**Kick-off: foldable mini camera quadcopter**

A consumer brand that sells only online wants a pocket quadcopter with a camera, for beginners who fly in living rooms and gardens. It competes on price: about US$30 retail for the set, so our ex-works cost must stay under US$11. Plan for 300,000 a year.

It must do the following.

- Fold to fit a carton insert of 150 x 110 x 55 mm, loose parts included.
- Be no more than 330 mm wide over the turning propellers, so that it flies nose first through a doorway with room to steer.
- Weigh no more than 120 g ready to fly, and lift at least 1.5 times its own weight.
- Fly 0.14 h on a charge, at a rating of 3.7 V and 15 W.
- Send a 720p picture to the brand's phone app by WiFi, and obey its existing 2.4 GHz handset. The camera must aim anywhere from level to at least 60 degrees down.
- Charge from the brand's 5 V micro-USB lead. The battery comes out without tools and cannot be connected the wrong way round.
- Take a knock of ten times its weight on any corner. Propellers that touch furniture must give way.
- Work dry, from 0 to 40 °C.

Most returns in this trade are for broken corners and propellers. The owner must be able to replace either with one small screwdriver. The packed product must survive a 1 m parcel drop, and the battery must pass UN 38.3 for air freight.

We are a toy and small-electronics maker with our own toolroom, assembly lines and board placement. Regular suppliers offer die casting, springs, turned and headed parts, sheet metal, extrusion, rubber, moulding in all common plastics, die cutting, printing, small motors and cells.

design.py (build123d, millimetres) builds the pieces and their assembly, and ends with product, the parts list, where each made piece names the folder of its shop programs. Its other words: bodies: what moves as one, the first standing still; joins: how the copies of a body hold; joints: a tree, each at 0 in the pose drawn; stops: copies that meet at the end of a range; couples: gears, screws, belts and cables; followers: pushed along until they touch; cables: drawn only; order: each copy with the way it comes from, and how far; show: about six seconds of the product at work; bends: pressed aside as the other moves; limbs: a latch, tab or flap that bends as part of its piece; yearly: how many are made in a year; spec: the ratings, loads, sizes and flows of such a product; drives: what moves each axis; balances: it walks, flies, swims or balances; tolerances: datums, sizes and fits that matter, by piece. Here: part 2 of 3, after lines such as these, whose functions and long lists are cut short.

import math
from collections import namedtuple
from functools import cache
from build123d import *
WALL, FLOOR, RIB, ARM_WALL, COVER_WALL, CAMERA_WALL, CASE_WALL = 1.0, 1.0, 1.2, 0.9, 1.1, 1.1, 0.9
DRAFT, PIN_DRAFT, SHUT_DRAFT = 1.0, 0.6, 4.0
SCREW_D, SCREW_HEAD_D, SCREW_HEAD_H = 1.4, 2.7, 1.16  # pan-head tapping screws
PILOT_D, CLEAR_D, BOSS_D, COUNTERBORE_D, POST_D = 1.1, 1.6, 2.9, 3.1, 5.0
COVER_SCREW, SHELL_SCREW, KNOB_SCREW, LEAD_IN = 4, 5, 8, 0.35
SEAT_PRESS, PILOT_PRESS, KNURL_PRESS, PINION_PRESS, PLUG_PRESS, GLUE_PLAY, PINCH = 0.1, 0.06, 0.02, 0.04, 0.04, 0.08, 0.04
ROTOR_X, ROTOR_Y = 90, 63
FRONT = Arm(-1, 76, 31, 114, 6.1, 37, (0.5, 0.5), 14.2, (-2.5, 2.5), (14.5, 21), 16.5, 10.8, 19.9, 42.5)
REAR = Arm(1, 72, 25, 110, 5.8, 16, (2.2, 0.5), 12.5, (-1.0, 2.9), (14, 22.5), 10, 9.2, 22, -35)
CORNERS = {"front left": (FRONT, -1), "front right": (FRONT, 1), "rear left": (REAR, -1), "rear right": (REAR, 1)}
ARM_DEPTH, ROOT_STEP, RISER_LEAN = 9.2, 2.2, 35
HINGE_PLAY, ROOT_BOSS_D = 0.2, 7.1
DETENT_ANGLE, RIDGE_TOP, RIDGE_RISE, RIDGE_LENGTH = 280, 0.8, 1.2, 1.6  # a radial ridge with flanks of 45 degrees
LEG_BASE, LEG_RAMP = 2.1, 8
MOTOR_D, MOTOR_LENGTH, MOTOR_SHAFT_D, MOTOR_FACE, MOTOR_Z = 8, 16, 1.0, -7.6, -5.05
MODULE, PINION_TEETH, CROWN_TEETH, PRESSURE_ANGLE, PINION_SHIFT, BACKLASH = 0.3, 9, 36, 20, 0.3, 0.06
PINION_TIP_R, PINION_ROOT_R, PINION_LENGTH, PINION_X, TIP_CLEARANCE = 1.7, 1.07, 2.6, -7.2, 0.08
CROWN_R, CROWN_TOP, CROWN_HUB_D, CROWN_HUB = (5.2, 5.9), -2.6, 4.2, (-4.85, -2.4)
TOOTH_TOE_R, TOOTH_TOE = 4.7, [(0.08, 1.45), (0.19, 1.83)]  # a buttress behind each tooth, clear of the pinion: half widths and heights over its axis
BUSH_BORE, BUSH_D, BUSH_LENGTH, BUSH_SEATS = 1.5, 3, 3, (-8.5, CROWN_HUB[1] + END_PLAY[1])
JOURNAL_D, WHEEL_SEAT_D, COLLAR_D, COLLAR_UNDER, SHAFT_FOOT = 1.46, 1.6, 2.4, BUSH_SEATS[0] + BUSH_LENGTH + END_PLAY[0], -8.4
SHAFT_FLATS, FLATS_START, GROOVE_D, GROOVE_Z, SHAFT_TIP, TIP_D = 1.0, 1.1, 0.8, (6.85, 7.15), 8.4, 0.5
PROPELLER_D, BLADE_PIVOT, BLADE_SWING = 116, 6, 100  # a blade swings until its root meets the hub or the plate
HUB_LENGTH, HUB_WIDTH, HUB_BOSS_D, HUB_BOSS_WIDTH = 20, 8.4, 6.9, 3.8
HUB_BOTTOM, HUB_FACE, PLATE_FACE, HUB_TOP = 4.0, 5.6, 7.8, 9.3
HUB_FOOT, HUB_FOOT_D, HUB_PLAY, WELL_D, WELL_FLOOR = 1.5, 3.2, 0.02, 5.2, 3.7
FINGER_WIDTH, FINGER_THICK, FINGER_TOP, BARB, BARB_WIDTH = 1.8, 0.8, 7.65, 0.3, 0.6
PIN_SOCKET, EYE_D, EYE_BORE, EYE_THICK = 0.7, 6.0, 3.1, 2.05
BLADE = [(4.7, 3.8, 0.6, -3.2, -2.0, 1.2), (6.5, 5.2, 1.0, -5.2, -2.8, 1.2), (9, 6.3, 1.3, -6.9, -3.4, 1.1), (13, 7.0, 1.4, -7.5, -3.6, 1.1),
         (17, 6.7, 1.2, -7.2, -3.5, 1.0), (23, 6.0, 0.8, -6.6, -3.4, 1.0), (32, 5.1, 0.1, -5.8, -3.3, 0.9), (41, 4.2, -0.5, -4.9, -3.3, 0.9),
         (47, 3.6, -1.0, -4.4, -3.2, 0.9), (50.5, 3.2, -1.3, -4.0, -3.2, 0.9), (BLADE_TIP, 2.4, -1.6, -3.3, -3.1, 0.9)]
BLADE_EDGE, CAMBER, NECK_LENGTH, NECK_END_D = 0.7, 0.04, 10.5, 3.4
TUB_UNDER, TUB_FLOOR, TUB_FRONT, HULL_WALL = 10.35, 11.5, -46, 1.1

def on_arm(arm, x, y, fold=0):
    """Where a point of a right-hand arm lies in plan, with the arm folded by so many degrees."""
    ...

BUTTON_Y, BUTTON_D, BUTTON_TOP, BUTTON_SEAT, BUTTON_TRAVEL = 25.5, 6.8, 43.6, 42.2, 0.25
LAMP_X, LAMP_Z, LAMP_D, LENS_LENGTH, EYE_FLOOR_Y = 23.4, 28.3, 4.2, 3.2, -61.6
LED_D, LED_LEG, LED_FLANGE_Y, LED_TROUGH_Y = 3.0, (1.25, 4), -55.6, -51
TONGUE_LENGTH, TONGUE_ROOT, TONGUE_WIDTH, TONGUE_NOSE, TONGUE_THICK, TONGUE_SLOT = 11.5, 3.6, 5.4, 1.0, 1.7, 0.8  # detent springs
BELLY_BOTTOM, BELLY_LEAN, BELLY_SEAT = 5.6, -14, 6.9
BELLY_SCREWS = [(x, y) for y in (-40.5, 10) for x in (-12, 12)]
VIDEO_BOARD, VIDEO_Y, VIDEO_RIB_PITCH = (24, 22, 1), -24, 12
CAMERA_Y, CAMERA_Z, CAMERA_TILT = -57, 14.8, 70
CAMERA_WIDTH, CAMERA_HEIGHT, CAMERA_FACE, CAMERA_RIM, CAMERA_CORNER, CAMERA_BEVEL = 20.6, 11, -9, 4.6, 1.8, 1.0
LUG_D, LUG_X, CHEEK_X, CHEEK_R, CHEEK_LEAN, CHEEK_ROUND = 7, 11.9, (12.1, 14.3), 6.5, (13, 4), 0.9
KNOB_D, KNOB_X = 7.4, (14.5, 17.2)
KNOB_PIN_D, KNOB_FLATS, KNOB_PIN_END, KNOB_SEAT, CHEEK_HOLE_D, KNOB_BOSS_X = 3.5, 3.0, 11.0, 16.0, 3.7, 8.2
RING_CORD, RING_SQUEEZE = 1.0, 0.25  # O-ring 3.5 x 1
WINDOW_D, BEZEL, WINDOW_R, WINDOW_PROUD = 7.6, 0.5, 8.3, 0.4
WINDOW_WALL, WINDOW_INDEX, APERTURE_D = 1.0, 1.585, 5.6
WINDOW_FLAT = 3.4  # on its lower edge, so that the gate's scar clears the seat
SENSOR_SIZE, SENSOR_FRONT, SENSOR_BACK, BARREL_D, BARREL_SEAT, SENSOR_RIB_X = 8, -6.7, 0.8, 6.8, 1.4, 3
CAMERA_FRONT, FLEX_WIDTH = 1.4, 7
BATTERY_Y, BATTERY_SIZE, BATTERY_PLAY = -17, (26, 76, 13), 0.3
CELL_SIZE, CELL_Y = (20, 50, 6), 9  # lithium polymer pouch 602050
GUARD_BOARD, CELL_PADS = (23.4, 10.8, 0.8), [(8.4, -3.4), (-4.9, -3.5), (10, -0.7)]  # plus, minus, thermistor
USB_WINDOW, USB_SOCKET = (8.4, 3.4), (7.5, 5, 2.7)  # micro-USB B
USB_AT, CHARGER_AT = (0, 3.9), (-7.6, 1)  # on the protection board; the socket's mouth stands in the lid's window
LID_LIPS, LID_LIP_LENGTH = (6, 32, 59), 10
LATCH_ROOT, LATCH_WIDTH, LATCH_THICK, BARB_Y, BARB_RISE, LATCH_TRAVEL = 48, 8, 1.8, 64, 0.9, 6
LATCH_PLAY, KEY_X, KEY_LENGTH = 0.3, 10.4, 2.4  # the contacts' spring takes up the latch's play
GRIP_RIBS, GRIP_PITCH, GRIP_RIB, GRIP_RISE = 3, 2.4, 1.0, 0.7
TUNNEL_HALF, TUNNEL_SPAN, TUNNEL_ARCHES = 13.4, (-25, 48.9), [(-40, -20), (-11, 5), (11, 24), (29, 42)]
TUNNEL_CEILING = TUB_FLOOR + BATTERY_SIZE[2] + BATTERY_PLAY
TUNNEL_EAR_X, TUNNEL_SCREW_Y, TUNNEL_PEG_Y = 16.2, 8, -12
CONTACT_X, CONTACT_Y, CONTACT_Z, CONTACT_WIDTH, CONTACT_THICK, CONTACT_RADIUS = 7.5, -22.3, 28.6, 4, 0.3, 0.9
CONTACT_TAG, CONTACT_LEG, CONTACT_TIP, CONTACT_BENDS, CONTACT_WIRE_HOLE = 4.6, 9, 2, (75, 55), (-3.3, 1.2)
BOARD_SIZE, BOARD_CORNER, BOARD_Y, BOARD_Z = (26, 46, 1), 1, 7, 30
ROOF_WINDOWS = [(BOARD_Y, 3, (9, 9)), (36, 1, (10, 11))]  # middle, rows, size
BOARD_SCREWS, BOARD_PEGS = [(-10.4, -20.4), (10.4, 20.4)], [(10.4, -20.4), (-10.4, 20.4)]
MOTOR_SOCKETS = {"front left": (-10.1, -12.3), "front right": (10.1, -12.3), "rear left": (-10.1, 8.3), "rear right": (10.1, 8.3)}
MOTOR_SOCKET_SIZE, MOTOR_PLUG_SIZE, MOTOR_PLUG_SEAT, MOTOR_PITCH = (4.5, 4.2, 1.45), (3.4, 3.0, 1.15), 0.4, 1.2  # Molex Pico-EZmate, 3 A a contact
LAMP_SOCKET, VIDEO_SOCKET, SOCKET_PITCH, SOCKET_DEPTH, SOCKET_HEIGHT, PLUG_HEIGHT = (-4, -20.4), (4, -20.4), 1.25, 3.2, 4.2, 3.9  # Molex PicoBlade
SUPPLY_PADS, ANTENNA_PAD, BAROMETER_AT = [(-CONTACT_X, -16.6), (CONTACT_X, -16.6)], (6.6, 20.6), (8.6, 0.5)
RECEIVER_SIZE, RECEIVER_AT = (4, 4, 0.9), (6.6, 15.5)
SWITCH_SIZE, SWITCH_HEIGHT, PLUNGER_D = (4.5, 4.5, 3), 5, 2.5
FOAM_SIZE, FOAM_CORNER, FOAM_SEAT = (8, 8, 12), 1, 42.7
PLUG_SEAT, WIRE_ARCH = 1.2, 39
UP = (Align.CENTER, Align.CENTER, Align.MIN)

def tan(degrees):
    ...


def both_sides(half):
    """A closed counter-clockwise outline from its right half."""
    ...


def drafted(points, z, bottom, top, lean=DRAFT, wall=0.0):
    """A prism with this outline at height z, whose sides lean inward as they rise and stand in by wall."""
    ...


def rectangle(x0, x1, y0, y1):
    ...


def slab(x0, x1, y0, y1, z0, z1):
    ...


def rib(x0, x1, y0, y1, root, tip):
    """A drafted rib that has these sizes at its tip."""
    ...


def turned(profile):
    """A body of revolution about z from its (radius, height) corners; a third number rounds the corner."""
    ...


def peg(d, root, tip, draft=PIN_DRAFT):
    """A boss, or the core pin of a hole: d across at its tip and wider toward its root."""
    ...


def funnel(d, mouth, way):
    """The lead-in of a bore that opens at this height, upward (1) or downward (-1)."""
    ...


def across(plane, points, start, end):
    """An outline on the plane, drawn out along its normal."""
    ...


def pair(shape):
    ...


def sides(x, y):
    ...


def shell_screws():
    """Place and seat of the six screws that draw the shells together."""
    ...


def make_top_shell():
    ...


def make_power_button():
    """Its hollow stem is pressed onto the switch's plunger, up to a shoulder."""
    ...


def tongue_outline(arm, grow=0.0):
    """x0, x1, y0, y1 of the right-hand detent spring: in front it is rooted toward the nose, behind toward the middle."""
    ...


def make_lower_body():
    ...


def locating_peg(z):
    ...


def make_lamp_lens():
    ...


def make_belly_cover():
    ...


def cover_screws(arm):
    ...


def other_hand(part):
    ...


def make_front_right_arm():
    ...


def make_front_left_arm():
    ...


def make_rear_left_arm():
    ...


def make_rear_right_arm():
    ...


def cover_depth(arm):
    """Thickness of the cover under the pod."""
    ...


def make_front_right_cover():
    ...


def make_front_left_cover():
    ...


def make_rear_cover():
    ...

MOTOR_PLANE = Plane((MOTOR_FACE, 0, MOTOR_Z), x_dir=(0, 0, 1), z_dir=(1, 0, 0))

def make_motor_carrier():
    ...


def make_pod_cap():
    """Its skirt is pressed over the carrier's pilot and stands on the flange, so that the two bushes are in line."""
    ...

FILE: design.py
def half_tooth(radius):
    """Half the angle that a pinion tooth takes up at this radius."""
    involute = lambda angle: math.tan(angle) - angle
    pressure, pitch_r = math.radians(PRESSURE_ANGLE), MODULE * PINION_TEETH / 2
    base_r = pitch_r * math.cos(pressure)
    return MODULE * (math.pi / 2 + 2 * PINION_SHIFT * math.tan(pressure)) / (2 * pitch_r) + involute(pressure) - involute(math.acos(min(base_r / radius, 1)))


def make_pinion():
    base_r = MODULE * PINION_TEETH / 2 * math.cos(math.radians(PRESSURE_ANGLE))
    flank = [(r * math.cos(half_tooth(r)), r * math.sin(half_tooth(r))) for r in (PINION_ROOT_R - 0.1, base_r, (base_r + PINION_TIP_R) / 2, PINION_TIP_R)]
    back = [(x, -y) for x, y in flank]
    with BuildSketch() as tooth:
        with BuildLine():
            Polyline(back[1], back[0], flank[0], flank[1])
            ThreePointArc(*flank[1:])
            Line(flank[-1], back[-1])
            ThreePointArc(*back[1:])
        make_face()
    with BuildPart() as pinion:
        with BuildSketch():
            Circle(PINION_ROOT_R)
            with PolarLocations(0, PINION_TEETH):
                add(tooth.sketch)
            Circle((MOTOR_SHAFT_D - PINION_PRESS) / 2, mode=Mode.SUBTRACT)
        extrude(amount=PINION_LENGTH)
    return pinion.part


def make_crown_wheel():
    """A face gear: at each radius its teeth are the rack that the pinion rolls on there."""
    ratio, base_r = CROWN_TEETH / PINION_TEETH, MODULE * PINION_TEETH / 2 * math.cos(math.radians(PRESSURE_ANGLE))
    tip, root = PINION_ROOT_R + TIP_CLEARANCE, PINION_TIP_R + TIP_CLEARANCE
    with BuildPart() as tooth:
        with BuildSketch(Plane.YZ.offset(TOOTH_TOE_R)):
            Polygon(*both_sides([(half, MOTOR_Z + d) for half, d in TOOTH_TOE]), align=None)
        for r in CROWN_R:
            rolling = r / ratio
            width = lambda d: math.pi * r / CROWN_TEETH - rolling * half_tooth(rolling) - BACKLASH / 2 + (d - rolling) * math.tan(math.acos(base_r / rolling))
            with BuildSketch(Plane.YZ.offset(r - 0.03)):
                Polygon(*both_sides([(width(d), MOTOR_Z + d) for d in (tip, root + 0.05)]), align=None)
        loft(ruled=True)
    with BuildPart() as wheel:
        r, under = (WHEEL_SEAT_D - 2 * KNURL_PRESS) / 2, MOTOR_Z + root
        add(turned([(r + 0.2, CROWN_HUB[0]), (CROWN_HUB_D / 2, CROWN_HUB[0]), (CROWN_HUB_D / 2 + 0.05, under), (CROWN_R[1] + 0.01, under), (CROWN_R[1] + 0.01, CROWN_TOP),
                    (BUSH_D / 2, CROWN_TOP), (BUSH_D / 2 - 0.1, CROWN_HUB[1]), (r, CROWN_HUB[1]), (r, CROWN_HUB[0] + 0.3)]))
        with PolarLocations(0, CROWN_TEETH, 180 / CROWN_TEETH):
            add(tooth.part)
    return wheel.part


def groove_profile():
    """The groove that the hub's barbs snap into; its upper flank of 45 degrees lets a hand pull the propeller off."""
    r, root = JOURNAL_D / 2, GROOVE_D / 2
    return [(r, GROOVE_Z[0] - (r - root) / tan(30)), (root, GROOVE_Z[0]), (root, GROOVE_Z[1]), (r, GROOVE_Z[1] + r - root)]


def shaft_profile(journal_d=JOURNAL_D, groove=()):
    """From the foot up: journal, collar, the wheel's seat, journal, the hub's seat and its pointed tip."""
    journal, wheel = journal_d / 2, WHEEL_SEAT_D / 2
    return [(0, SHAFT_FOOT), (JOURNAL_D / 2 - 0.2, SHAFT_FOOT), (journal, SHAFT_FOOT + 0.3), (journal, COLLAR_UNDER), (COLLAR_D / 2, COLLAR_UNDER), (COLLAR_D / 2, CROWN_HUB[0]),
            (wheel, CROWN_HUB[0]), (wheel, CROWN_HUB[1] - 0.3), (journal, CROWN_HUB[1] - 0.15), *groove, (journal, SHAFT_TIP - journal + TIP_D / 2), (TIP_D / 2, SHAFT_TIP), (0, SHAFT_TIP)]


def two_flats(across_flats, start, end):
    """What lies outside two flats along z that face +y and -y."""
    return [slab(-5, 5, side * across_flats / 2, side * 5, start, end) for side in (-1, 1)]


def make_rotor_shaft():
    """The wheel's seat has a straight knurl, the hub's two flats. The collar comes down on the lower bush, which so takes a push on the propeller."""
    with BuildPart() as shaft:
        add(turned(shaft_profile(groove=groove_profile())))
        add(two_flats(SHAFT_FLATS, FLATS_START, SHAFT_TIP), mode=Mode.SUBTRACT)
    return shaft.part


def make_bush():
    return turned(rectangle(BUSH_BORE / 2, BUSH_D / 2, 0, BUSH_LENGTH))


def make_motor():
    """Can, end cap and the magnet that stands inside the winding."""
    return turned([(0, -MOTOR_LENGTH), (MOTOR_D / 2 - 0.3, -MOTOR_LENGTH), (MOTOR_D / 2, 0.3 - MOTOR_LENGTH), (MOTOR_D / 2, -0.3), (MOTOR_D / 2 - 0.3, 0), (0.52, 0), (0.52, 3.2 - MOTOR_LENGTH),
                   (3, 3.2 - MOTOR_LENGTH), (3, -1), (3.6, -1), (3.6, 2 - MOTOR_LENGTH), (0.52, 2 - MOTOR_LENGTH), (0.52, 0.8 - MOTOR_LENGTH), (0, 0.8 - MOTOR_LENGTH)])


def make_motor_rotor():
    """Shaft and cup winding."""
    r, end = MOTOR_SHAFT_D / 2, PINION_X + PINION_LENGTH + 0.4 - MOTOR_FACE
    return turned([(0, 0.9 - MOTOR_LENGTH), (r, 0.9 - MOTOR_LENGTH), (r, 2.1 - MOTOR_LENGTH), (3.5, 2.1 - MOTOR_LENGTH), (3.5, -1.3), (3.1, -1.3), (3.1, 3 - MOTOR_LENGTH),
                   (r, 3 - MOTOR_LENGTH), (r, end - 0.2), (r - 0.15, end), (0, end)])


# ---- propeller
def make_hub():
    """The shaft's flats drive it; two fingers in a well snap into the shaft's groove, and let go at about 10 N for a change of blades."""
    x, y = (JOURNAL_D + HUB_PLAY) / 2, (SHAFT_FLATS + HUB_PLAY) / 2
    with BuildPart() as hub:
        with BuildSketch(Plane.XY.offset(HUB_FACE)):
            RectangleRounded(HUB_LENGTH - 0.4, HUB_WIDTH, 3.4)
        extrude(amount=HUB_BOTTOM - HUB_FACE, taper=12)
        add(peg(HUB_BOSS_D, HUB_FACE - 0.5, PLATE_FACE - 0.1) & slab(-HUB_BOSS_WIDTH / 2, HUB_BOSS_WIDTH / 2, -5, 5, 0, HUB_TOP))
        add([peg(HUB_BOSS_D - 0.6, HUB_BOTTOM + 0.5, WELL_FLOOR - 0.9, 15), peg(HUB_FOOT_D, WELL_FLOOR, HUB_FOOT)])
        # well, fingers with their barbs, bore and the sockets for the plate's pins
        add(peg(WELL_D, PLATE_FACE, WELL_FLOOR), mode=Mode.SUBTRACT)
        add(pair(drafted(rectangle(x, x + FINGER_THICK, -FINGER_WIDTH / 2, FINGER_WIDTH / 2), FINGER_TOP, WELL_FLOOR, FINGER_TOP, [PIN_DRAFT, DRAFT, PIN_DRAFT, 0])))
        catch = GROOVE_Z[1] + x - BARB - GROOVE_D / 2 + PINCH
        add(pair(across(Plane.XZ, [(x, catch - 0.25 - BARB / tan(30)), (x, catch + BARB), (x - BARB, catch), (x - BARB, catch - 0.25)], -BARB_WIDTH / 2, BARB_WIDTH / 2)))
        add([slab(-x, x, -y, y, HUB_FOOT, WELL_FLOOR), drafted(rectangle(-x, x, -y, y), HUB_FOOT + LEAD_IN, HUB_FOOT, HUB_FOOT + LEAD_IN, 40)], mode=Mode.SUBTRACT)
        with Locations(*sides(BLADE_PIVOT, 0)):
            add([peg(BOSS_D + 0.1, HUB_FACE + 0.1, HUB_FACE - PIN_SOCKET, 5), peg(CLEAR_D, HUB_FACE, HUB_BOTTOM - 0.1, 0)], mode=Mode.SUBTRACT)
    return hub.part


def make_hub_plate():
    with BuildPart() as plate:
        with BuildSketch(Plane.XY.offset(PLATE_FACE)):
            RectangleRounded(HUB_LENGTH, HUB_WIDTH, 3.2)
        extrude(amount=HUB_TOP - PLATE_FACE)
        fillet(plate.edges().group_by(Axis.Z)[-1], 0.4)
        add(peg(TIP_D, PLATE_FACE, SHAFT_TIP, 45), mode=Mode.SUBTRACT)  # centres the shaft's tip
        with Locations(*sides(BLADE_PIVOT, 0)):  # the blades' pins
            add(peg(BOSS_D, PLATE_FACE, HUB_FACE - PIN_SOCKET))
            add(peg(PILOT_D, HUB_BOTTOM, HUB_BOTTOM + COVER_SCREW + 0.5, 0), mode=Mode.SUBTRACT)
    return plate.part


def blade_line(row, side, past=0.0):
    """Control points of a section's upper (1), middle (0) or lower (-1) curve, which may run on past both edges."""
    _, lead_y, lead_z, trail_y, trail_z, thick = row
    chord = lead_y - trail_y
    bow = CAMBER * chord + side * (thick - BLADE_EDGE) / 2
    height = lambda t: trail_z + t * (lead_z - trail_z) + side * BLADE_EDGE / 2 + 4 * bow * t * (1 - t)
    a, b = -past, 1 + past
    return [(trail_y + a * chord, height(a)), (trail_y + chord / 2, 2 * height(0.5) - (height(a) + height(b)) / 2), (trail_y + b * chord, height(b))]


@cache
def under_blade():
    """All that lies under the blade's middle surface."""
    with BuildPart() as under:
        for row in BLADE:
            first, middle, last = blade_line(row, 0, 0.2)
            with BuildSketch(Plane.YZ.offset(row[0])):
                with BuildLine():
                    Bezier(first, middle, last)
                    Polyline(last, (30, last[1]), (30, -30), (-30, -30), (-30, first[1]), first)
                make_face()
        loft()
    return under.part


@cache
def make_ccw_blade():
    root = BLADE[0][0]
    with BuildPart() as neck:
        with BuildSketch(Plane.XY.offset(EYE_THICK / 2)):
            Polygon((root + 0.3, -2.2), (NECK_LENGTH, -NECK_END_D / 2), (NECK_LENGTH, NECK_END_D / 2), (root + 0.3, 2.2), align=None)
            with Locations((NECK_LENGTH, 0)):
                Circle(NECK_END_D / 2 + 0.02)
        extrude(amount=-4, taper=-3)
        add(under_blade(), mode=Mode.SUBTRACT)
    with BuildPart() as blade:
        for row in BLADE:
            upper, lower = blade_line(row, 1), blade_line(row, -1)
            with BuildSketch(Plane.YZ.offset(row[0])):
                with BuildLine():
                    Bezier(*upper)
                    Line(upper[-1], lower[-1])
                    Bezier(*lower[::-1])
                    Line(lower[0], upper[0])
                make_face()
        loft()
        add(neck.part)
        with BuildSketch():
            Circle(EYE_D / 2)
            Polygon((0.5, -2.9), (root + 0.6, -2.1), (root + 0.6, 2.1), (0.5, 2.9), align=None)
            Circle(EYE_BORE / 2, mode=Mode.SUBTRACT)
        extrude(amount=EYE_THICK / 2, both=True)
    return blade.part


def make_cw_blade():
    return other_hand(make_ccw_blade())


# ---- camera
def camera_section(y, by):
    with BuildSketch(Plane.XZ.offset(-y)) as section:
        shrink = by + (CAMERA_RIM - y) * tan(PIN_DRAFT)
        RectangleRounded(CAMERA_WIDTH - 2 * shrink, CAMERA_HEIGHT - 2 * shrink, max(CAMERA_CORNER - by, 0.5))
    return section.sketch


def camera_room(wall):
    with BuildPart() as room:
        loft([camera_section(CAMERA_FACE + CAMERA_FRONT - CAMERA_WALL + wall, wall), camera_section(CAMERA_RIM + 1, wall)])
    return room.part


def make_camera_housing():
    with BuildPart() as housing:
        with BuildSketch(Plane.XZ.offset(-CAMERA_FACE)) as face:
            RectangleRounded(CAMERA_WIDTH - 2 * CAMERA_BEVEL - 0.4, CAMERA_HEIGHT - 0.8, CAMERA_CORNER - 0.6)
        loft([face.sketch, camera_section(CAMERA_FACE + CAMERA_BEVEL, 0), camera_section(CAMERA_RIM, 0)], ruled=True)
        with BuildSketch(Plane.YZ) as lug:
            Circle(LUG_D / 2)
            Polygon((-0.1, -LUG_D / 2 + 0.01), (CAMERA_RIM, -LUG_D / 2 - 0.1), (CAMERA_RIM, LUG_D / 2 + 0.1), (-0.1, LUG_D / 2 - 0.01), align=None)
        lugs = extrude(lug.sketch, amount=LUG_X + 1, both=True, mode=Mode.PRIVATE)
        add(lugs & across(Plane.XY, both_sides([(LUG_X - 0.1, -5), (LUG_X + 0.02, CAMERA_RIM + 1)]), -6, 6))
        add(camera_room(CAMERA_WALL), mode=Mode.SUBTRACT)
        # a seat for the lens barrel, four ribs that square the sensor, and a boss for each knob's screw
        wall, inner = CAMERA_FACE + CAMERA_FRONT - 0.2, CAMERA_HEIGHT / 2 - CAMERA_WALL
        with Locations(Plane.XZ):
            add(rib(-inner, inner, -inner - 0.2, inner + 0.2, -wall, -SENSOR_FRONT - BARREL_SEAT))
            add(pair(rib(KNOB_BOSS_X, CAMERA_WIDTH / 2 - 0.6, -BOSS_D / 2, BOSS_D / 2, -wall, -BOSS_D / 2)))
        guide = [(wall, inner + 0.3), (wall, SENSOR_SIZE / 2 - 0.03), (SENSOR_BACK - 0.5, SENSOR_SIZE / 2 + 0.05), (SENSOR_BACK + 1.5, inner + 0.3)]
        for side in (-1, 1):
            add(pair(across(Plane.YZ, [(y, side * z) for y, z in guide], SENSOR_RIB_X - ARM_WALL / 2, SENSOR_RIB_X + ARM_WALL / 2)))
        with Locations(Plane((0, 0, 0), z_dir=(0, 1, 0))):
            ledge, seat = CAMERA_FACE + CAMERA_FRONT, (BARREL_D + 0.1) / 2
            add(turned([(0, CAMERA_FACE), (WINDOW_D / 2 + BEZEL, CAMERA_FACE), (WINDOW_D / 2, CAMERA_FACE + BEZEL), (WINDOW_D / 2, ledge), (APERTURE_D / 2, ledge),
                        (APERTURE_D / 2, SENSOR_FRONT), (seat, SENSOR_FRONT), (seat, SENSOR_FRONT + BARREL_SEAT), (0, SENSOR_FRONT + BARREL_SEAT)]), mode=Mode.SUBTRACT)
            add(funnel(2 * seat, SENSOR_FRONT + BARREL_SEAT, 1), mode=Mode.SUBTRACT)
        add(pair(knob_pocket()), mode=Mode.SUBTRACT)
    return housing.part


def knob_pocket():
    """The right knob's keyed seat in the lug, and the pilot for its screw."""
    with BuildPart() as pocket:
        add(peg(KNOB_PIN_D + 0.1, 40, KNOB_PIN_END, 0))
        add(two_flats(KNOB_FLATS + 0.1, KNOB_PIN_END, 40), mode=Mode.SUBTRACT)
        add(peg(PILOT_D, KNOB_PIN_END + 1, KNOB_BOSS_X - 0.5, 0))
    return Rot(0, 90, 0) * pocket.part


def make_camera_back():
    with BuildPart() as back:
        extrude(camera_section(CAMERA_RIM, 0), amount=CAMERA_WALL, dir=(0, 1, 0))
        x, z = CAMERA_WIDTH / 2 - CAMERA_WALL - 0.12, CAMERA_HEIGHT / 2 - CAMERA_WALL - 0.12
        add(pair(slab(x - RIB, x, CAMERA_RIM - 1.5, CAMERA_RIM, -z + 0.8, z - 0.8)))
        add(pair(slab(4.6, x - RIB - 1, CAMERA_RIM - 1.5, CAMERA_RIM, z - RIB, z)) + pair(slab(4.6, x - RIB - 1, CAMERA_RIM - 1.5, CAMERA_RIM, -z, RIB - z)))
        with Locations(Plane.XZ):
            add(pair(rib(2, 2 + RIB, -2.5, 2.5, -CAMERA_RIM - 0.3, -SENSOR_BACK)))
        add(slab(-FLEX_WIDTH / 2 - 0.3, FLEX_WIDTH / 2 + 0.3, CAMERA_RIM - 1, CAMERA_RIM + 2, -CAMERA_HEIGHT, -z + 1), mode=Mode.SUBTRACT)
    return back.part


def make_camera_window():
    """Along z from the housing's face inward. The inner face is curved so that the dome has no optical power."""
    r, inner = WINDOW_D / 2 - 0.05, WINDOW_R - WINDOW_WALL * (WINDOW_INDEX - 1) / WINDOW_INDEX
    on_sphere = lambda radius, apex, x: (x, apex + radius - math.sqrt(radius**2 - x**2))
    outside, inside = (0, -WINDOW_PROUD), (0, WINDOW_WALL - WINDOW_PROUD)
    rim, edge = on_sphere(WINDOW_R, outside[1], r), on_sphere(inner, inside[1], APERTURE_D / 2)
    with BuildPart() as window:
        with BuildSketch(Plane.XZ):
            with BuildLine():
                TangentArc(outside, rim, tangent=(1, 0))
                Polyline(rim, (r, CAMERA_FRONT), (APERTURE_D / 2 + 0.1, CAMERA_FRONT), edge)
                TangentArc(inside, edge, tangent=(1, 0))
                Line(inside, outside)
            make_face()
        revolve(axis=Axis.Z)
        split(bisect_by=Plane((0, WINDOW_FLAT, 0), z_dir=(0, 1, 0)), keep=Keep.BOTTOM)
    return window.part


def make_camera_module():
    front = SENSOR_BACK - SENSOR_FRONT
    with BuildPart() as module:
        Box(SENSOR_SIZE, SENSOR_SIZE, 3.5, align=UP)
        add(turned([(0, 1), (BARREL_D / 2, 1), (BARREL_D / 2, front), (2.2, front), (1.2, front - 0.6), (0, front - 0.6)]))
    return module.part


def make_tilt_knob():
    """Its keyed end is screwed home in the housing's lug; its head squeezes a rubber ring against the cheek, which brakes the tilt."""
    r, seat, groove = KNOB_PIN_D / 2, CHEEK_X[1] + RING_CORD - RING_SQUEEZE, KNOB_PIN_D / 2 + RING_CORD + 0.25
    with BuildPart() as knob:
        add(turned([(CLEAR_D / 2, KNOB_PIN_END), (r - 0.25, KNOB_PIN_END), (r, KNOB_PIN_END + 0.25), (r, seat), (groove, seat), (groove + 0.05, KNOB_X[0]), (KNOB_D / 2, KNOB_X[0]),
                    (KNOB_D / 2 - 0.05, KNOB_X[1], 0.4), (COUNTERBORE_D / 2, KNOB_X[1]), (COUNTERBORE_D / 2, KNOB_SEAT), (CLEAR_D / 2, KNOB_SEAT)]))
        add(two_flats(KNOB_FLATS, KNOB_PIN_END, LUG_X + 0.1), mode=Mode.SUBTRACT)
    return knob.part


def make_friction_ring():
    with BuildPart() as ring:
        Torus((KNOB_PIN_D + RING_CORD) / 2, RING_CORD / 2)
    return ring.part


def make_video_board():
    with BuildPart() as board:
        Box(*VIDEO_BOARD, align=UP)
        with Locations((-3, 2, VIDEO_BOARD[2])):
            Box(7, 7, 0.9, align=UP)
        with Locations((6.5, 4, VIDEO_BOARD[2])):
            Box(5, 4, 1.4, align=UP)
        with Locations((0, 2 - VIDEO_BOARD[1] / 2, VIDEO_BOARD[2])):
            Box(11, 3.4, 1.2, align=UP)
    return board.part


# ---- battery and its tunnel
def tunnel_room():
    return drafted(rectangle(-TUNNEL_HALF + 0.15, TUNNEL_HALF - 0.15, -40, 60), TUNNEL_CEILING, TUB_FLOOR - 1, TUNNEL_CEILING, PIN_DRAFT)


def tunnel_arches():
    return [drafted(rectangle(-30, 30, *span), TUB_FLOOR, TUB_FLOOR - 1, TUNNEL_CEILING - 2.5, 15) for span in TUNNEL_ARCHES]


def make_battery_tunnel():
    """A channel over the battery, with shelves for its screws; it carries the contacts and the flight board."""
    roof = TUNNEL_CEILING + WALL
    with BuildPart() as tunnel:
        add(drafted(rectangle(-TUNNEL_HALF - WALL - 0.15, TUNNEL_HALF + WALL + 0.15, *TUNNEL_SPAN), TUNNEL_CEILING, TUB_FLOOR, roof, -PIN_DRAFT))
        add(tunnel_room(), mode=Mode.SUBTRACT)
        add(tunnel_arches(), mode=Mode.SUBTRACT)
        add(pair(rib(11, TUNNEL_HALF + 0.2, BATTERY_Y - 1.1, BATTERY_Y - 0.2, TUNNEL_CEILING + 0.3, TUB_FLOOR + 1)))
        # two keys stop a battery that is upside down short of the contacts; a rib backs the latch's catch
        add(pair(rib(KEY_X, TUNNEL_HALF + 0.2, BATTERY_Y - 1, BATTERY_Y + KEY_LENGTH, TUNNEL_CEILING + 0.3, TUB_FLOOR + CASE_RIM + 0.25)))
        add(rib(-LATCH_WIDTH, LATCH_WIDTH, BATTERY_Y + BARB_Y + LATCH_PLAY + 0.05, TUNNEL_SPAN[1] - 0.05, roof - 0.3, roof + 1.5))
        with BuildSketch(Plane.XY.offset(TUNNEL_CEILING)):
            with Locations((0, TUNNEL_SCREW_Y), (0, TUNNEL_PEG_Y)):
                SlotCenterToCenter(2 * TUNNEL_EAR_X, 3.6)
                with Locations(*sides(TUNNEL_EAR_X, 0)):
                    Circle(CLEAR_D / 2, mode=Mode.SUBTRACT)
        extrude(amount=WALL)
        with Locations((0, BOARD_Y)):
            with Locations(*BOARD_SCREWS, *BOARD_PEGS):
                add(peg(BOSS_D, roof - 0.3, BOARD_Z))
            with Locations(*BOARD_PEGS):
                add(locating_peg(BOARD_Z))
            with Locations(*BOARD_SCREWS):
                add(peg(PILOT_D, BOARD_Z + 1, BOARD_Z - COVER_SCREW + 0.3, 0), mode=Mode.SUBTRACT)
        with Locations(*sides(CONTACT_X, CONTACT_Y)):
            add(peg(BOSS_D + 0.6, roof - 0.3, CONTACT_Z))
            add([slab(side * (CONTACT_WIDTH / 2 + 0.1), side * (CONTACT_WIDTH / 2 + 0.1 + RIB), -2, 0.5, roof - 0.3, CONTACT_Z + 0.3) for side in (-1, 1)])
            add(peg(PILOT_D, CONTACT_Z + 1, TUNNEL_CEILING - 1, 0), mode=Mode.SUBTRACT)
        with BuildSketch(Plane.XY.offset(TUNNEL_CEILING)):
            with Locations(*sides(CONTACT_X, CONTACT_Y + 4.7)):
                Rectangle(CONTACT_WIDTH + 0.8, 4.8)
            with Locations((0, BATTERY_Y + BARB_Y + LATCH_PLAY)):
                Rectangle(LATCH_WIDTH + 0.8, 3.2, align=(Align.CENTER, Align.MAX))
            for y, rows, (width, length) in ROOF_WINDOWS:
                with Locations((0, y)), GridLocations(width + 2, length + 2, 2, rows):
                    RectangleRounded(width, length, 2)
        extrude(amount=WALL, mode=Mode.SUBTRACT)
    return tunnel.part


def contact_foot():
    """Length of the foot behind the screw, such that the knee touches the battery's pad."""
    down, outer = math.radians(CONTACT_BENDS[0]), CONTACT_RADIUS + CONTACT_THICK
    return BATTERY_Y + CASE_WALL + 0.05 - CONTACT_Y - CONTACT_LEG * math.cos(down) - outer


def make_battery_contact():
    with BuildPart() as contact:
        with BuildSketch(Plane.YZ):
            with BuildLine():
                line = Line((-CONTACT_TAG, CONTACT_THICK / 2), (contact_foot(), CONTACT_THICK / 2))
                for angle, length in zip(CONTACT_BENDS, (CONTACT_LEG, CONTACT_TIP)):
                    arc = JernArc(line @ 1, line % 1, CONTACT_RADIUS + CONTACT_THICK / 2, -angle)
                    line = Line(arc @ 1, arc @ 1 + (arc % 1) * length)
            trace(line_width=CONTACT_THICK)
        extrude(amount=CONTACT_WIDTH / 2, both=True)
        for y, d in ((0, CLEAR_D), CONTACT_WIRE_HOLE):
            with Locations((0, y)):
                Cylinder(d / 2, 1, mode=Mode.SUBTRACT)
    return contact.part


CASE_RIM = BATTERY_SIZE[2] - WALL
CASE = both_sides([(BATTERY_SIZE[0] / 2 - 0.6, 0), (BATTERY_SIZE[0] / 2, 0.6), (BATTERY_SIZE[0] / 2, BATTERY_SIZE[1] - 0.6), (BATTERY_SIZE[0] / 2 - 0.6, BATTERY_SIZE[1])])


def case_body(wall=0.0):
    outline = rectangle(-BATTERY_SIZE[0] / 2, BATTERY_SIZE[0] / 2, 0, BATTERY_SIZE[1]) if wall else CASE
    return drafted(outline, CASE_RIM, wall, CASE_RIM + wall, -PIN_DRAFT, wall)


def case_notches():
    """Two for the contacts in front, and one behind for the latch."""
    half, sunk = CONTACT_WIDTH / 2 + 0.4, (BATTERY_SIZE[1] - LATCH_ROOT) * tan(LATCH_TRAVEL) + LATCH_THICK - WALL
    return [*pair(drafted(rectangle(CONTACT_X - half, CONTACT_X + half, -12, 1.5), 4, 4, CASE_RIM + 1, -3)),
            drafted(rectangle(-LATCH_WIDTH / 2 - 0.4, LATCH_WIDTH / 2 + 0.4, BATTERY_SIZE[1] - 2, BATTERY_SIZE[1] + 12), CASE_RIM, CASE_RIM - sunk, CASE_RIM + 1, -3)]

GUARD_Y = CASE_WALL + 0.13


def grip_ribs(half, root, tip):
    """Ribs across the pack's end, which stands out of the tail: a thumb on the latch's tab, a finger under the case."""
    ends = [BATTERY_SIZE[1] - 0.3 - k * GRIP_PITCH for k in range(GRIP_RIBS)]
    return [slab(-half, half, y - GRIP_RIB, y, root, tip) for y in ends]


def make_battery_case():
    with BuildPart() as case:
        add(case_body())
        add([case_body(CASE_WALL), *case_notches()], mode=Mode.SUBTRACT)
        behind = GUARD_Y + GUARD_BOARD[2] + 0.1
        add(pair(rib(GUARD_BOARD[0] / 2 - 0.9, BATTERY_SIZE[0] / 2 - 0.6, behind, behind + 0.8, 0.5, 9)))
        add(rib(-8, 8, CELL_Y + CELL_SIZE[1] + 0.4, CELL_Y + CELL_SIZE[1] + 1.3, 0.5, 3.8))
        add(grip_ribs(LATCH_WIDTH, 0, -GRIP_RISE))
    return case.part


def make_battery_lid():
    length, half = BATTERY_SIZE[1], LATCH_WIDTH / 2
    with BuildPart() as lid:
        with BuildSketch(Plane.XY.offset(CASE_RIM)):
            Polygon(*CASE, align=None)
            with Locations(*sides(half + 0.5, LATCH_ROOT + 15)):
                SlotOverall(30, 1, rotation=90, mode=Mode.SUBTRACT)
            with Locations((0, GUARD_Y + GUARD_BOARD[2] + USB_SOCKET[2] / 2)):
                RectangleRounded(*USB_WINDOW, 0.6, mode=Mode.SUBTRACT)
            with Locations(*sides(BATTERY_SIZE[0] / 2, 0)):  # room for the tunnel's keys, and for the contacts' legs, so that only their knees bear
                RectangleRounded(BATTERY_SIZE[0] - 2 * KEY_X + 0.8, 2 * KEY_LENGTH + 1, 0.4, mode=Mode.SUBTRACT)
                RectangleRounded(BATTERY_SIZE[0] - 2 * CONTACT_X + CONTACT_WIDTH + 0.8, 2 * CASE_WALL, 0.4, mode=Mode.SUBTRACT)
        extrude(amount=WALL)
        inside = BATTERY_SIZE[0] / 2 - CASE_WALL - 0.1
        add([lip for y in LID_LIPS for lip in pair(slab(inside - RIB, inside, y, y + LID_LIP_LENGTH, CASE_RIM - 1.2, CASE_RIM))])
        top = BATTERY_SIZE[2]
        add(across(Plane.YZ, [(BARB_Y - 2.6, top), (BARB_Y, top), (BARB_Y, top + BARB_RISE), (BARB_Y - 0.6, top + BARB_RISE)], -half, half))
        add([slab(-half, half, LATCH_ROOT - 2, length, top - LATCH_THICK, top), *grip_ribs(half, top, top + GRIP_RISE)])
    return lid.part


def make_cell():
    with BuildPart() as cell:
        Box(*CELL_SIZE, align=UP)
        fillet(cell.edges().filter_by(Axis.Y), 1.5)
    return cell.part


def make_protection_board():
    with BuildPart() as board:
        Box(*GUARD_BOARD, align=UP)
    return board.part


def make_charging_socket():
    """Its mouth faces +y."""
    width, depth, height = USB_SOCKET
    with BuildPart() as socket:
        Box(width, depth, height, align=UP)
        add(slab(-3.45, 3.45, 1 - depth / 2, depth, 0.4, 2.3), mode=Mode.SUBTRACT)
        add(slab(-1.9, 1.9, 0.9 - depth / 2, depth / 2 - 0.8, 0.9, 1.5))
    return socket.part


def make_charger():
    """Body and leads of an SOP-8 chip."""
    with BuildPart() as charger:
        Box(4.9, 3.9, 1.6, align=UP)
        Box(4.3, 6, 0.25, align=UP)
    return charger.part


# ---- flight board and what sits on it
def make_flight_board():
    with BuildPart() as board:
        with BuildSketch():
            RectangleRounded(*BOARD_SIZE[:2], BOARD_CORNER)
            with Locations(*BOARD_SCREWS, *BOARD_PEGS):
                Circle(CLEAR_D / 2, mode=Mode.SUBTRACT)
        extrude(amount=BOARD_SIZE[2])
    return board.part


def make_receiver():
    with BuildPart() as receiver:
        Box(*RECEIVER_SIZE, align=UP)
    return receiver.part


def plug_body(pins, grow=0.0):
    """The keyed body of a plug."""
    width = (pins + 0.4) * SOCKET_PITCH + 2 * grow  # without its pull flange and terminals
    with BuildPart() as body:
        Box(width, 2 + 2 * grow, PLUG_HEIGHT, align=UP)
        with Locations((0, 1.1)):
            Box(0.8 + 2 * grow, 0.4 + 2 * grow, PLUG_HEIGHT, align=UP)
    return body.part


def make_socket(pins):
    with BuildPart() as socket:
        Box((pins + 1.4) * SOCKET_PITCH, SOCKET_DEPTH, SOCKET_HEIGHT, align=UP)
        with Locations((0, 0, PLUG_SEAT)):
            add(plug_body(pins, -PLUG_PRESS / 2), mode=Mode.SUBTRACT)
    return socket.part


def motor_plug_body(grow=0.0):
    """A flat plug that is pressed in from above; its leads leave along x, and two cut corners key it."""
    x, y = (size / 2 + grow for size in MOTOR_PLUG_SIZE[:2])  # without its terminals
    return across(Plane.XY, [(x, -y), (x, y), (0.5 - x, y), (-x, y - 0.5), (-x, 0.5 - y), (0.5 - x, -y)], 0, MOTOR_PLUG_SIZE[2])


def make_motor_socket():
    with BuildPart() as socket:
        Box(*MOTOR_SOCKET_SIZE, align=UP)
        with Locations((0, 0, MOTOR_PLUG_SEAT)):
            add([motor_plug_body(-PLUG_PRESS / 2), slab(0, MOTOR_SOCKET_SIZE[0], -1.05, 1.05, 0.1, MOTOR_PLUG_SIZE[2])], mode=Mode.SUBTRACT)
    return socket.part


def make_switch():
    with BuildPart() as switch:
        Box(*SWITCH_SIZE, align=UP)
        with Locations((0, 0, 1)):
            add(turned([(0, 0), (1.7, 0), (1.7, 1 + BUTTON_TRAVEL), (PLUNGER_D / 2 + 0.05, 1 + BUTTON_TRAVEL), (PLUNGER_D / 2 + 0.05, 3), (0, 3)]), mode=Mode.SUBTRACT)
    return switch.part


def make_switch_plunger():
    low = 1 + BUTTON_TRAVEL
    return turned([(0, low), (1.65, low), (1.65, low + 1), (PLUNGER_D / 2, low + 1), (PLUNGER_D / 2, SWITCH_HEIGHT), (0, SWITCH_HEIGHT)])


def make_barometer_foam():
    with BuildPart() as foam:
        with BuildSketch():
            RectangleRounded(*FOAM_SIZE[:2], FOAM_CORNER)
        extrude(amount=FOAM_SIZE[2])
    return foam.part


def make_led():
    with BuildPart() as led:
        add(turned([(0, 0), (1.9, 0), (1.9, 1), (LED_D / 2, 1), (LED_D / 2, 3.66), (0, 3.66)]))
        with Locations((0, 0, 3.66)):
            Sphere(LED_D / 2, arc_size1=0, align=None)
        with Locations(*sides(LED_LEG[0], 0)):
            add(slab(-0.25, 0.25, -0.25, 0.25, -LED_LEG[1], 0))
    return led.part


def make_screw(length):
    with BuildPart() as screw:
        add(turned([(0, -length), (0.15, -length), (SCREW_D / 2, 1.12 - length), (SCREW_D / 2, 0), (SCREW_HEAD_D / 2, 0), (SCREW_HEAD_D / 2, 0.67), (0.95, SCREW_HEAD_H), (0, SCREW_HEAD_H)]))
        with Locations((0, 0, SCREW_HEAD_H)), PolarLocations(0, 2, angular_range=180):
            Box(1.5, 0.35, 1.4, mode=Mode.SUBTRACT)
    return screw.part


# ---- where things stand
def hand(corner):
    """1 where, seen from above, the arm folds counter-clockwise and the rotor turns clockwise; else -1."""
    arm, side = CORNERS[corner]
    return -arm.way * side


def at_hinge(corner):
    arm, side = CORNERS[corner]
    x, y = on_arm(arm, 0, 0)
    return Location((side * x, y, arm.top), 90 - side * (90 - arm.way * arm.sweep))


def at_rotor(corner):
    return at_hinge(corner) * Pos(CORNERS[corner][0].length, 0, 0)


def at_hub(corner):
    arm, side = CORNERS[corner]
    return Location((side * ROTOR_X, arm.way * ROTOR_Y, arm.top), side * arm.blade_angle)


def at_blade(corner, k):
    return at_hub(corner) * Rot(0, 0, 180 * k) * Pos(BLADE_PIVOT, 0, (HUB_FACE + PLATE_FACE) / 2)


def at_cover_screws(corner, depth):
    """Places of the screws that pass through this thickness of an arm's cover."""
    arm, _ = CORNERS[corner]
    depths = cover_depth(arm), cover_depth(arm), COVER_WALL
    return [at_hinge(corner) * Pos(*xy, -ARM_DEPTH - depth) * HEAD_DOWN for xy, its in zip(cover_screws(arm), depths) if its == depth]


HEAD_DOWN = Rot(180, 0, 0)
AT_CAMERA, AT_BATTERY = Pos(0, CAMERA_Y, CAMERA_Z), Pos(0, BATTERY_Y, TUB_FLOOR)
AT_BOARD, ON_BOARD = Pos(0, BOARD_Y, BOARD_Z), Pos(0, BOARD_Y, BOARD_Z + BOARD_SIZE[2])
AT_GUARD = AT_BATTERY * Pos(0, GUARD_Y, CASE_WALL + GUARD_BOARD[1] / 2) * Rot(-90, 0, 180)
AT_MOTOR_SOCKETS = [ON_BOARD * Location((*MOTOR_SOCKETS[corner], 0), 90 - 90 * side) for corner, (_, side) in CORNERS.items()]
AT_SIGNAL_SOCKETS = [ON_BOARD * Pos(*xy) for xy in (LAMP_SOCKET, VIDEO_SOCKET)]

if __name__ == "__main__":
    cover_screw, shell_screw, knob_screw = make_screw(COVER_SCREW), make_screw(SHELL_SCREW), make_screw(KNOB_SCREW)
    rear_cover, carrier, cap, bush, motor, motor_rotor = make_rear_cover(), make_motor_carrier(), make_pod_cap(), make_bush(), make_motor(), make_motor_rotor()
    pinion, crown, shaft, hub, hub_plate, ccw_blade, cw_blade = make_pinion(), make_crown_wheel(), make_rotor_shaft(), make_hub(), make_hub_plate(), make_ccw_blade(), make_cw_blade()
    lens, led, knob, ring, contact = make_lamp_lens(), make_led(), make_tilt_knob(), make_friction_ring(), make_battery_contact()
    motor_socket, motor_plug, signal_socket, signal_plug = make_motor_socket(), motor_plug_body(), make_socket(4), plug_body(4)
    assembly = Compound(children=[
        Location() * make_lower_body(),  # Lower body-1
        Location() * make_top_shell(),  # Top shell-1
        Location() * make_belly_cover(),  # Belly cover-1
        Location() * make_battery_tunnel(),  # Battery tunnel-1
        Pos(0, BUTTON_Y, BUTTON_TOP) * make_power_button(),  # Power button-1
        *[Pos(x, y, LAMP_Z) * Rot(90, 0, 0) * lens for x, y in sides(LAMP_X, EYE_FLOOR_Y + 0.7)],  # Lamp lens
        *[Pos(x, y, LAMP_Z) * Rot(90, 0, 0) * led for x, y in sides(LAMP_X, LED_FLANGE_Y)],  # LED
        at_hinge("front left") * make_front_left_arm(),  # Front left arm-1
        at_hinge("front right") * make_front_right_arm(),  # Front right arm-1
        at_hinge("rear left") * make_rear_left_arm(),  # Rear left arm-1
        at_hinge("rear right") * make_rear_right_arm(),  # Rear right arm-1
        at_hinge("front left") * make_front_left_cover(),  # Front left leg cover-1
        at_hinge("front right") * make_front_right_cover(),  # Front right leg cover-1
        *[at_hinge(corner) * rear_cover for corner in ("rear left", "rear right")],  # Rear arm cover
        *[at_rotor(corner) * carrier for corner in CORNERS],  # Motor carrier
        *[at_rotor(corner) * cap for corner in CORNERS],  # Pod cap
        *[at_rotor(corner) * Pos(0, 0, z) * bush for z in BUSH_SEATS for corner in CORNERS],  # Bush
        *[at_rotor(corner) * MOTOR_PLANE.location * motor for corner in CORNERS],  # Motor
        *[at_rotor(corner) * MOTOR_PLANE.location * motor_rotor for corner in CORNERS],  # Motor rotor
        *[at_rotor(corner) * MOTOR_PLANE.offset(PINION_X - MOTOR_FACE).location * pinion for corner in CORNERS],  # Pinion
        *[at_rotor(corner) * crown for corner in CORNERS],  # Crown wheel
        *[at_hub(corner) * shaft for corner in CORNERS],  # Rotor shaft
        *[at_hub(corner) * hub for corner in CORNERS],  # Propeller hub
        *[at_hub(corner) * hub_plate for corner in CORNERS],  # Hub plate
        *[at_blade(corner, k) * ccw_blade for corner in CORNERS if hand(corner) < 0 for k in (0, 1)],  # Propeller blade CCW
        *[at_blade(corner, k) * cw_blade for corner in CORNERS if hand(corner) > 0 for k in (0, 1)],  # Propeller blade CW
        AT_CAMERA * make_camera_housing(),  # Camera housing-1
        AT_CAMERA * make_camera_back(),  # Camera back-1
        AT_CAMERA * Pos(0, CAMERA_FACE, 0) * Rot(-90, 0, 0) * make_camera_window(),  # Camera window-1
        AT_CAMERA * Pos(0, SENSOR_BACK, 0) * Rot(90, 0, 0) * make_camera_module(),  # Camera module-1
        *[AT_CAMERA * Rot(0, turn, 0) * knob for turn in (90, -90)],  # Tilt knob
        *[AT_CAMERA * Rot(0, turn, 0) * Pos(0, 0, CHEEK_X[1] + (RING_CORD - RING_SQUEEZE) / 2) * ring for turn in (90, -90)],  # Friction ring
        Pos(0, VIDEO_Y, BELLY_BOTTOM + WALL) * make_video_board(),  # Video board-1
        AT_BOARD * make_flight_board(),  # Flight board-1
        ON_BOARD * Pos(*RECEIVER_AT, 0) * make_receiver(),  # Receiver-1
        *[place * motor_socket for place in AT_MOTOR_SOCKETS],  # Motor socket
        *[place * Pos(0, 0, MOTOR_PLUG_SEAT) * motor_plug for place in AT_MOTOR_SOCKETS],  # Motor plug
        *[place * signal_socket for place in AT_SIGNAL_SOCKETS],  # Signal socket
        *[place * Pos(0, 0, PLUG_SEAT) * signal_plug for place in AT_SIGNAL_SOCKETS],  # Signal plug
        ON_BOARD * Pos(0, BUTTON_Y - BOARD_Y) * make_switch(),  # Power switch-1
        ON_BOARD * Pos(0, BUTTON_Y - BOARD_Y) * make_switch_plunger(),  # Switch plunger-1
        Pos(BAROMETER_AT[0], BOARD_Y + BAROMETER_AT[1], FOAM_SEAT - FOAM_SIZE[2]) * make_barometer_foam(),  # Barometer foam-1
        *[Pos(x, y, CONTACT_Z) * contact for x, y in sides(CONTACT_X, CONTACT_Y)],  # Battery contact
        AT_BATTERY * make_battery_case(),  # Battery case-1
        AT_BATTERY * make_battery_lid(),  # Battery lid-1
        AT_BATTERY * Pos(0, CELL_Y + CELL_SIZE[1] / 2, CASE_WALL) * make_cell(),  # Cell-1
        AT_GUARD * make_protection_board(),  # Protection board-1
        AT_GUARD * Pos(*USB_AT, GUARD_BOARD[2]) * make_charging_socket(),  # Charging socket-1
        AT_GUARD * Pos(*CHARGER_AT, GUARD_BOARD[2]) * make_charger(),  # Charger-1
        *[Pos(*place) * HEAD_DOWN * shell_screw for place in shell_screws()],  # Shell screw
        *[place * cover_screw for corner in CORNERS for place in at_cover_screws(corner, COVER_WALL)],  # Cover screw
        *[place * shell_screw for corner in CORNERS for place in at_cover_screws(corner, LEG_BASE)],  # Leg screw
        *[AT_CAMERA * Rot(0, turn, 0) * Pos(0, 0, KNOB_SEAT) * knob_screw for turn in (90, -90)],  # Knob screw
        *[Pos(*xy, BELLY_SEAT) * HEAD_DOWN * cover_screw for xy in BELLY_SCREWS],  # Belly screw
        *[Pos(*xy, TUNNEL_CEILING + WALL) * cover_screw for xy in sides(TUNNEL_EAR_X, TUNNEL_SCREW_Y)],  # Tunnel screw
        *[ON_BOARD * Pos(*xy) * cover_screw for xy in BOARD_SCREWS],  # Board screw
        *[Pos(*xy, CONTACT_Z + CONTACT_THICK) * cover_screw for xy in sides(CONTACT_X, CONTACT_Y)],  # Contact screw
        *[at_hub(corner) * Pos(*xy, HUB_BOTTOM) * HEAD_DOWN * cover_screw for corner in CORNERS for xy in sides(BLADE_PIVOT, 0)],  # Hub screw
    ])

GREY, BLACK = "#4a4b4d plastic", "#18181a plastic"


def made(name, material, finish, **more):
    return {name: {"folder": name.lower().replace(" ", "_"), "material": material, "finish": finish, **more}}


def bought(name, sold_as, **more):
    return {name: {"bought": sold_as, **more}}


MOTOR = "brushed coreless motor 816, 8 x 16, 3.7 V 7 W, 45000 rpm, CW and CCW in pairs"
SWITCH = "tactile switch TL3305 4.5 x 4.5 x 5"
PIECES = [
    *[made(name, "ABS", GREY) for name in ("Lower body", "Top shell", "Belly cover", "Battery tunnel", "Power button", "Front left arm", "Front right arm", "Rear left arm", "Rear right arm",
                                           "Front left leg cover", "Front right leg cover", "Rear arm cover", "Hub plate", "Battery case", "Battery lid")],
    *[made(name, "ABS", BLACK) for name in ("Camera housing", "Camera back", "Tilt knob")],
    *[made(name, "PA6", BLACK) for name in ("Motor carrier", "Pod cap")],
    *[made(name, "PP", GREY) for name in ("Propeller blade CCW", "Propeller blade CW")],
    *[made(name, "PC", "clear") for name in ("Lamp lens", "Camera window")],
    made("Propeller hub", "acetal (POM)", GREY),
    made("Pinion", "acetal (POM)", "white plastic"),
    made("Crown wheel", "PA6", "white plastic"),
    made("Rotor shaft", "stainless steel 304", "stainless steel"),
    made("Battery contact", "phosphor bronze", "nickel", flexible=True),
    made("Flight board", "FR4", "green"),
    made("Protection board", "FR4", "green"),
    made("Barometer foam", "foam", "black foam"),
    bought("Motor", MOTOR, finish="nickel", material="steel", grams=3.0),
    bought("Motor rotor", MOTOR, finish="steel", material="steel", grams=0.6),
    bought("Bush", "oiled sintered bronze bush 1.5 x 3 x 3", finish="bronze", material="sintered bronze", grams=0.1),
    bought("Friction ring", "ORING 3.5x1", finish="black rubber"),
    bought("LED", "LED 3", finish="white"),
    bought("Camera module", "720p camera module with lens and flat cable, 3.3 V 0.2 W", finish="black plastic", grams=0.6),
    bought("Video board", "WiFi video transmitter module 2.4 GHz, 3.7 V 0.8 W, with antenna", finish="#1c4f8c plastic", grams=2),
    bought("Cell", "lithium polymer battery cell 602050, 3.7 V 0.6 Ah 25C, with thermistor", finish="aluminium", grams=12),
    bought("Power switch", SWITCH, finish="steel", grams=0.1),
    bought("Switch plunger", SWITCH, finish="black plastic", grams=0.02),
    bought("Motor socket", "Pico-EZmate header 78171, 2 pins, 3 A", finish="white plastic", grams=0.06),
    bought("Motor plug", "Pico-EZmate plug 78172, 2 pins, 3 A", finish="white plastic", grams=0.04),
    bought("Signal socket", "PicoBlade header 53047, 4 pins", finish="white plastic", grams=0.1),
    bought("Signal plug", "PicoBlade plug 51021, 4 pins", finish="white plastic", grams=0.07),
    bought("Receiver", "2.4 GHz transceiver chip of the handset's type, QFN 4 x 4", finish="black plastic", grams=0.04),
    bought("Charging socket", "micro-USB B receptacle, surface mount", finish="steel", grams=0.25),
    bought("Charger", "linear lithium charger TP4056, SOP-8, set to 0.3 A", finish="black plastic", grams=0.08),
    bought("Knob screw", f"TAPPING {SCREW_D}x{KNOB_SCREW}"),
    *[bought(name, f"TAPPING {SCREW_D}x{SHELL_SCREW}") for name in ("Shell screw", "Leg screw")],
    *[bought(name, f"TAPPING {SCREW_D}x{COVER_SCREW}") for name in ("Cover screw", "Belly screw", "Tunnel screw", "Board screw", "Contact screw", "Hub screw")],
]


def copies(name, numbers):
    return [f"{name}-{n}" for n in numbers]


def point(place, *xyz):
    return [round(v, 3) for v in (place * Pos(*xyz)).position]


def put(names, way, travel=40):
    return {"put": names if isinstance(names, list) else [names], "from": list(way), "travel": travel}


ABOVE, BELOW, AHEAD, BEHIND = (0, 0, 1), (0, 0, -1), (0, -1, 0), (0, 1, 0)
BLADES = {"front left": copies("Propeller blade CCW", (1, 2)), "rear right": copies("Propeller blade CCW", (3, 4)),
          "front right": copies("Propeller blade CW", (1, 2)), "rear left": copies("Propeller blade CW", (3, 4))}
COVERS = dict(zip(CORNERS, ["Front left leg cover-1", "Front right leg cover-1", *copies("Rear arm cover", (1, 2))]))
STOW_SPLAY = 8  # folded blades point this far away from the body
bodies, joins, joints, stops, couples, limbs, followers, drives, built_aside = {"body": ["Lower body-1"]}, [], [], [], [], [], [], [], []


def stowed(corner):
    """Joint values that lay this corner's blades along its arm."""
    arm, side = CORNERS[corner]
    turn = arm.way * (arm.sweep - STOW_SPLAY) + 90 - arm.blade_angle
    return {f"{corner} blade 1": 90, f"{corner} blade 2": -90, f"{corner} rotor": (-hand(corner) * side * turn) % 360}


for n, (corner, (arm, side)) in enumerate(CORNERS.items(), 1):
    shell, cover, hinge, rotor = f"{corner.capitalize()} arm-1", COVERS[corner], at_hinge(corner), at_rotor(corner)
    carrier, cap, motor, armature, pinion, crown, shaft, hub, plate = (f"{name}-{n}" for name in (
        "Motor carrier", "Pod cap", "Motor", "Motor rotor", "Pinion", "Crown wheel", "Rotor shaft", "Propeller hub", "Hub plate"))
    lower_bush, upper_bush = copies("Bush", (n, n + 4))
    cover_screw_names = [f"Cover screw-{n}", *copies("Leg screw", (2 * n - 1, 2 * n))] if arm is FRONT else copies("Cover screw", range(3 * n - 6, 3 * n - 3))
    hub_screw_names = copies("Hub screw", (2 * n - 1, 2 * n))
    outward = tuple(hinge.x_axis.direction)
    inward = tuple(-v for v in outward)
    bodies[f"{corner} arm"] = [shell, cover, carrier, cap, motor, lower_bush, upper_bush, *cover_screw_names]
    bodies[f"{corner} motor"] = [armature, pinion]
    bodies[f"{corner} propeller"] = [shaft, crown, hub, plate, *hub_screw_names]
    joins += [[a, b, "press"] for a, b in ((motor, carrier), (lower_bush, carrier), (upper_bush, cap), (cap, carrier), (pinion, armature), (crown, shaft))]
    joins.append([hub, shaft, "snap"])  # pushed on until the plate meets the shaft's tip; it is pulled off to change a blade
    rear_first = {} if arm is REAR else {**stowed(corner.replace("front", "rear")), f"{corner.replace('front', 'rear')} fold": REAR.fold}
    joints += [
        {"name": f"{corner} fold", "type": "hinge", "on": "body", "moves": f"{corner} arm", "at": point(hinge, 0, 0, -ARM_DEPTH / 2), "axis": [0, 0, hand(corner)], "range": [0, arm.fold],
         "after": {**rear_first, **stowed(corner)}, "holds_by": [shell, "Lower body-1"], "lifted": True},
        {"name": f"{corner} rotor", "type": "hinge", "on": f"{corner} arm", "moves": f"{corner} propeller", "at": point(rotor, 0, 0, 0), "axis": [0, 0, -hand(corner)]},
        {"name": f"{corner} motor", "type": "hinge", "on": f"{corner} arm", "moves": f"{corner} motor", "at": point(rotor, MOTOR_FACE, 0, MOTOR_Z), "axis": [-hand(corner) * v for v in outward]}]
    # the stops bear about 15 N at the pod before the root yields
    stops += [{"joint": f"{corner} fold", "at": at, "between": [shell, "Lower body-1"]} for at in (0, arm.fold)]
    for k, blade in enumerate(BLADES[corner]):
        bodies[f"{corner} blade {k + 1}"] = [blade]
        joints.append({"name": f"{corner} blade {k + 1}", "type": "hinge", "on": f"{corner} propeller", "moves": f"{corner} blade {k + 1}", "at": point(at_blade(corner, k), 0, 0, 0),
                       "axis": [0, 0, 1], "range": [-BLADE_SWING, BLADE_SWING], "holds_by": "load"})
    couples.append({"follows": f"{corner} motor", "drive": f"{corner} rotor", "ratio": CROWN_TEETH / PINION_TEETH, "between": [pinion, crown]})
    drives.append({"joint": f"{corner} rotor", "by": [motor, armature], "rated": 0.003, "peak": 0.007, "speed": 45000})
    x0, x1, y0, y1 = tongue_outline(arm, 0.2)
    floor = arm.top - ARM_DEPTH - HINGE_PLAY
    root = (side * (x0 + x1) / 2, y0) if arm is FRONT else (side * x0, (y0 + y1) / 2)
    limbs.append({"name": f"{corner} detent", "of": "Lower body-1", "box": [[min(side * x0, side * x1), y0, floor - TONGUE_THICK - 0.5], [max(side * x0, side * x1), y1, floor + RIDGE_RISE + 0.2]],
                  "at": [*root, floor - TONGUE_THICK / 2], "axis": [-1, 0, 0] if arm is FRONT else [0, side, 0], "range": [0, 5.5]})
    followers.append({"joint": f"{corner} detent", "between": [f"{corner} detent", shell], "toward": -1})
    built_aside += [
        {"group": f"{corner} motor", "steps": [{"put": [motor, armature]}, put(pinion, outward, 8)]},
        {"group": f"{corner} spindle", "steps": [{"put": [shaft]}, put(crown, ABOVE, 15)]},
        {"group": f"{corner} cap", "steps": [{"put": [cap]}, put(upper_bush, BELOW, 6)]},
        {"group": f"{corner} drive", "steps": [{"put": [carrier]}, put(lower_bush, ABOVE, 10), put(f"@{corner} motor", inward, 25), put(f"@{corner} spindle", ABOVE, 12), put(f"@{corner} cap", ABOVE, 15)]},
        {"group": f"{corner} arm", "steps": [{"put": [shell]}, put(f"@{corner} drive", BELOW, 25), put(cover, BELOW, 10), put(cover_screw_names, BELOW, 8)]},
        {"group": f"{corner} propeller", "steps": [{"put": [plate]}, put(BLADES[corner], BELOW, 10), put(hub, BELOW, 10), put(hub_screw_names, BELOW, 8)]}]

bodies["camera"] = ["Camera housing-1", "Camera back-1", "Camera window-1", "Camera module-1", *[f"{name}-{n}" for name in ("Tilt knob", "Knob screw", "Friction ring") for n in (1, 2)]]
bodies["button"] = ["Power button-1", "Switch plunger-1"]
bodies["battery"] = ["Battery case-1", "Battery lid-1", "Cell-1", "Protection board-1", "Charging socket-1", "Charger-1"]
joints += [
    {"name": "camera tilt", "type": "hinge", "on": "body", "moves": "camera", "at": [0, CAMERA_Y, CAMERA_Z], "axis": [1, 0, 0], "range": [0, CAMERA_TILT], "holds_by": ["Friction ring-1", "Lower body-1"]},
    {"name": "button", "type": "slide", "on": "body", "moves": "button", "at": [0, BUTTON_Y, BUTTON_TOP], "axis": [0, 0, -1], "range": [0, BUTTON_TRAVEL], "holds_by": ["Switch plunger-1", "Power switch-1"]},
    {"name": "battery", "type": "slide", "on": "body", "moves": "battery", "at": point(AT_BATTERY, 0, BATTERY_SIZE[1] / 2, BATTERY_SIZE[2] / 2), "axis": [0, 1, 0], "range": [0, BATTERY_SIZE[1]],
     "comes_out": True, "after": {"battery latch": LATCH_TRAVEL}, "holds_by": ["battery latch", "Battery tunnel-1"]}]
stops += [*[{"joint": "camera tilt", "at": at, "between": ["Camera housing-1", "Lower body-1"]} for at in (0, CAMERA_TILT)],
          *[{"joint": "button", "at": at, "between": ["Switch plunger-1", "Power switch-1"]} for at in (0, BUTTON_TRAVEL)],
          {"joint": "battery", "at": 0, "between": ["Battery case-1", "Battery tunnel-1"]}]
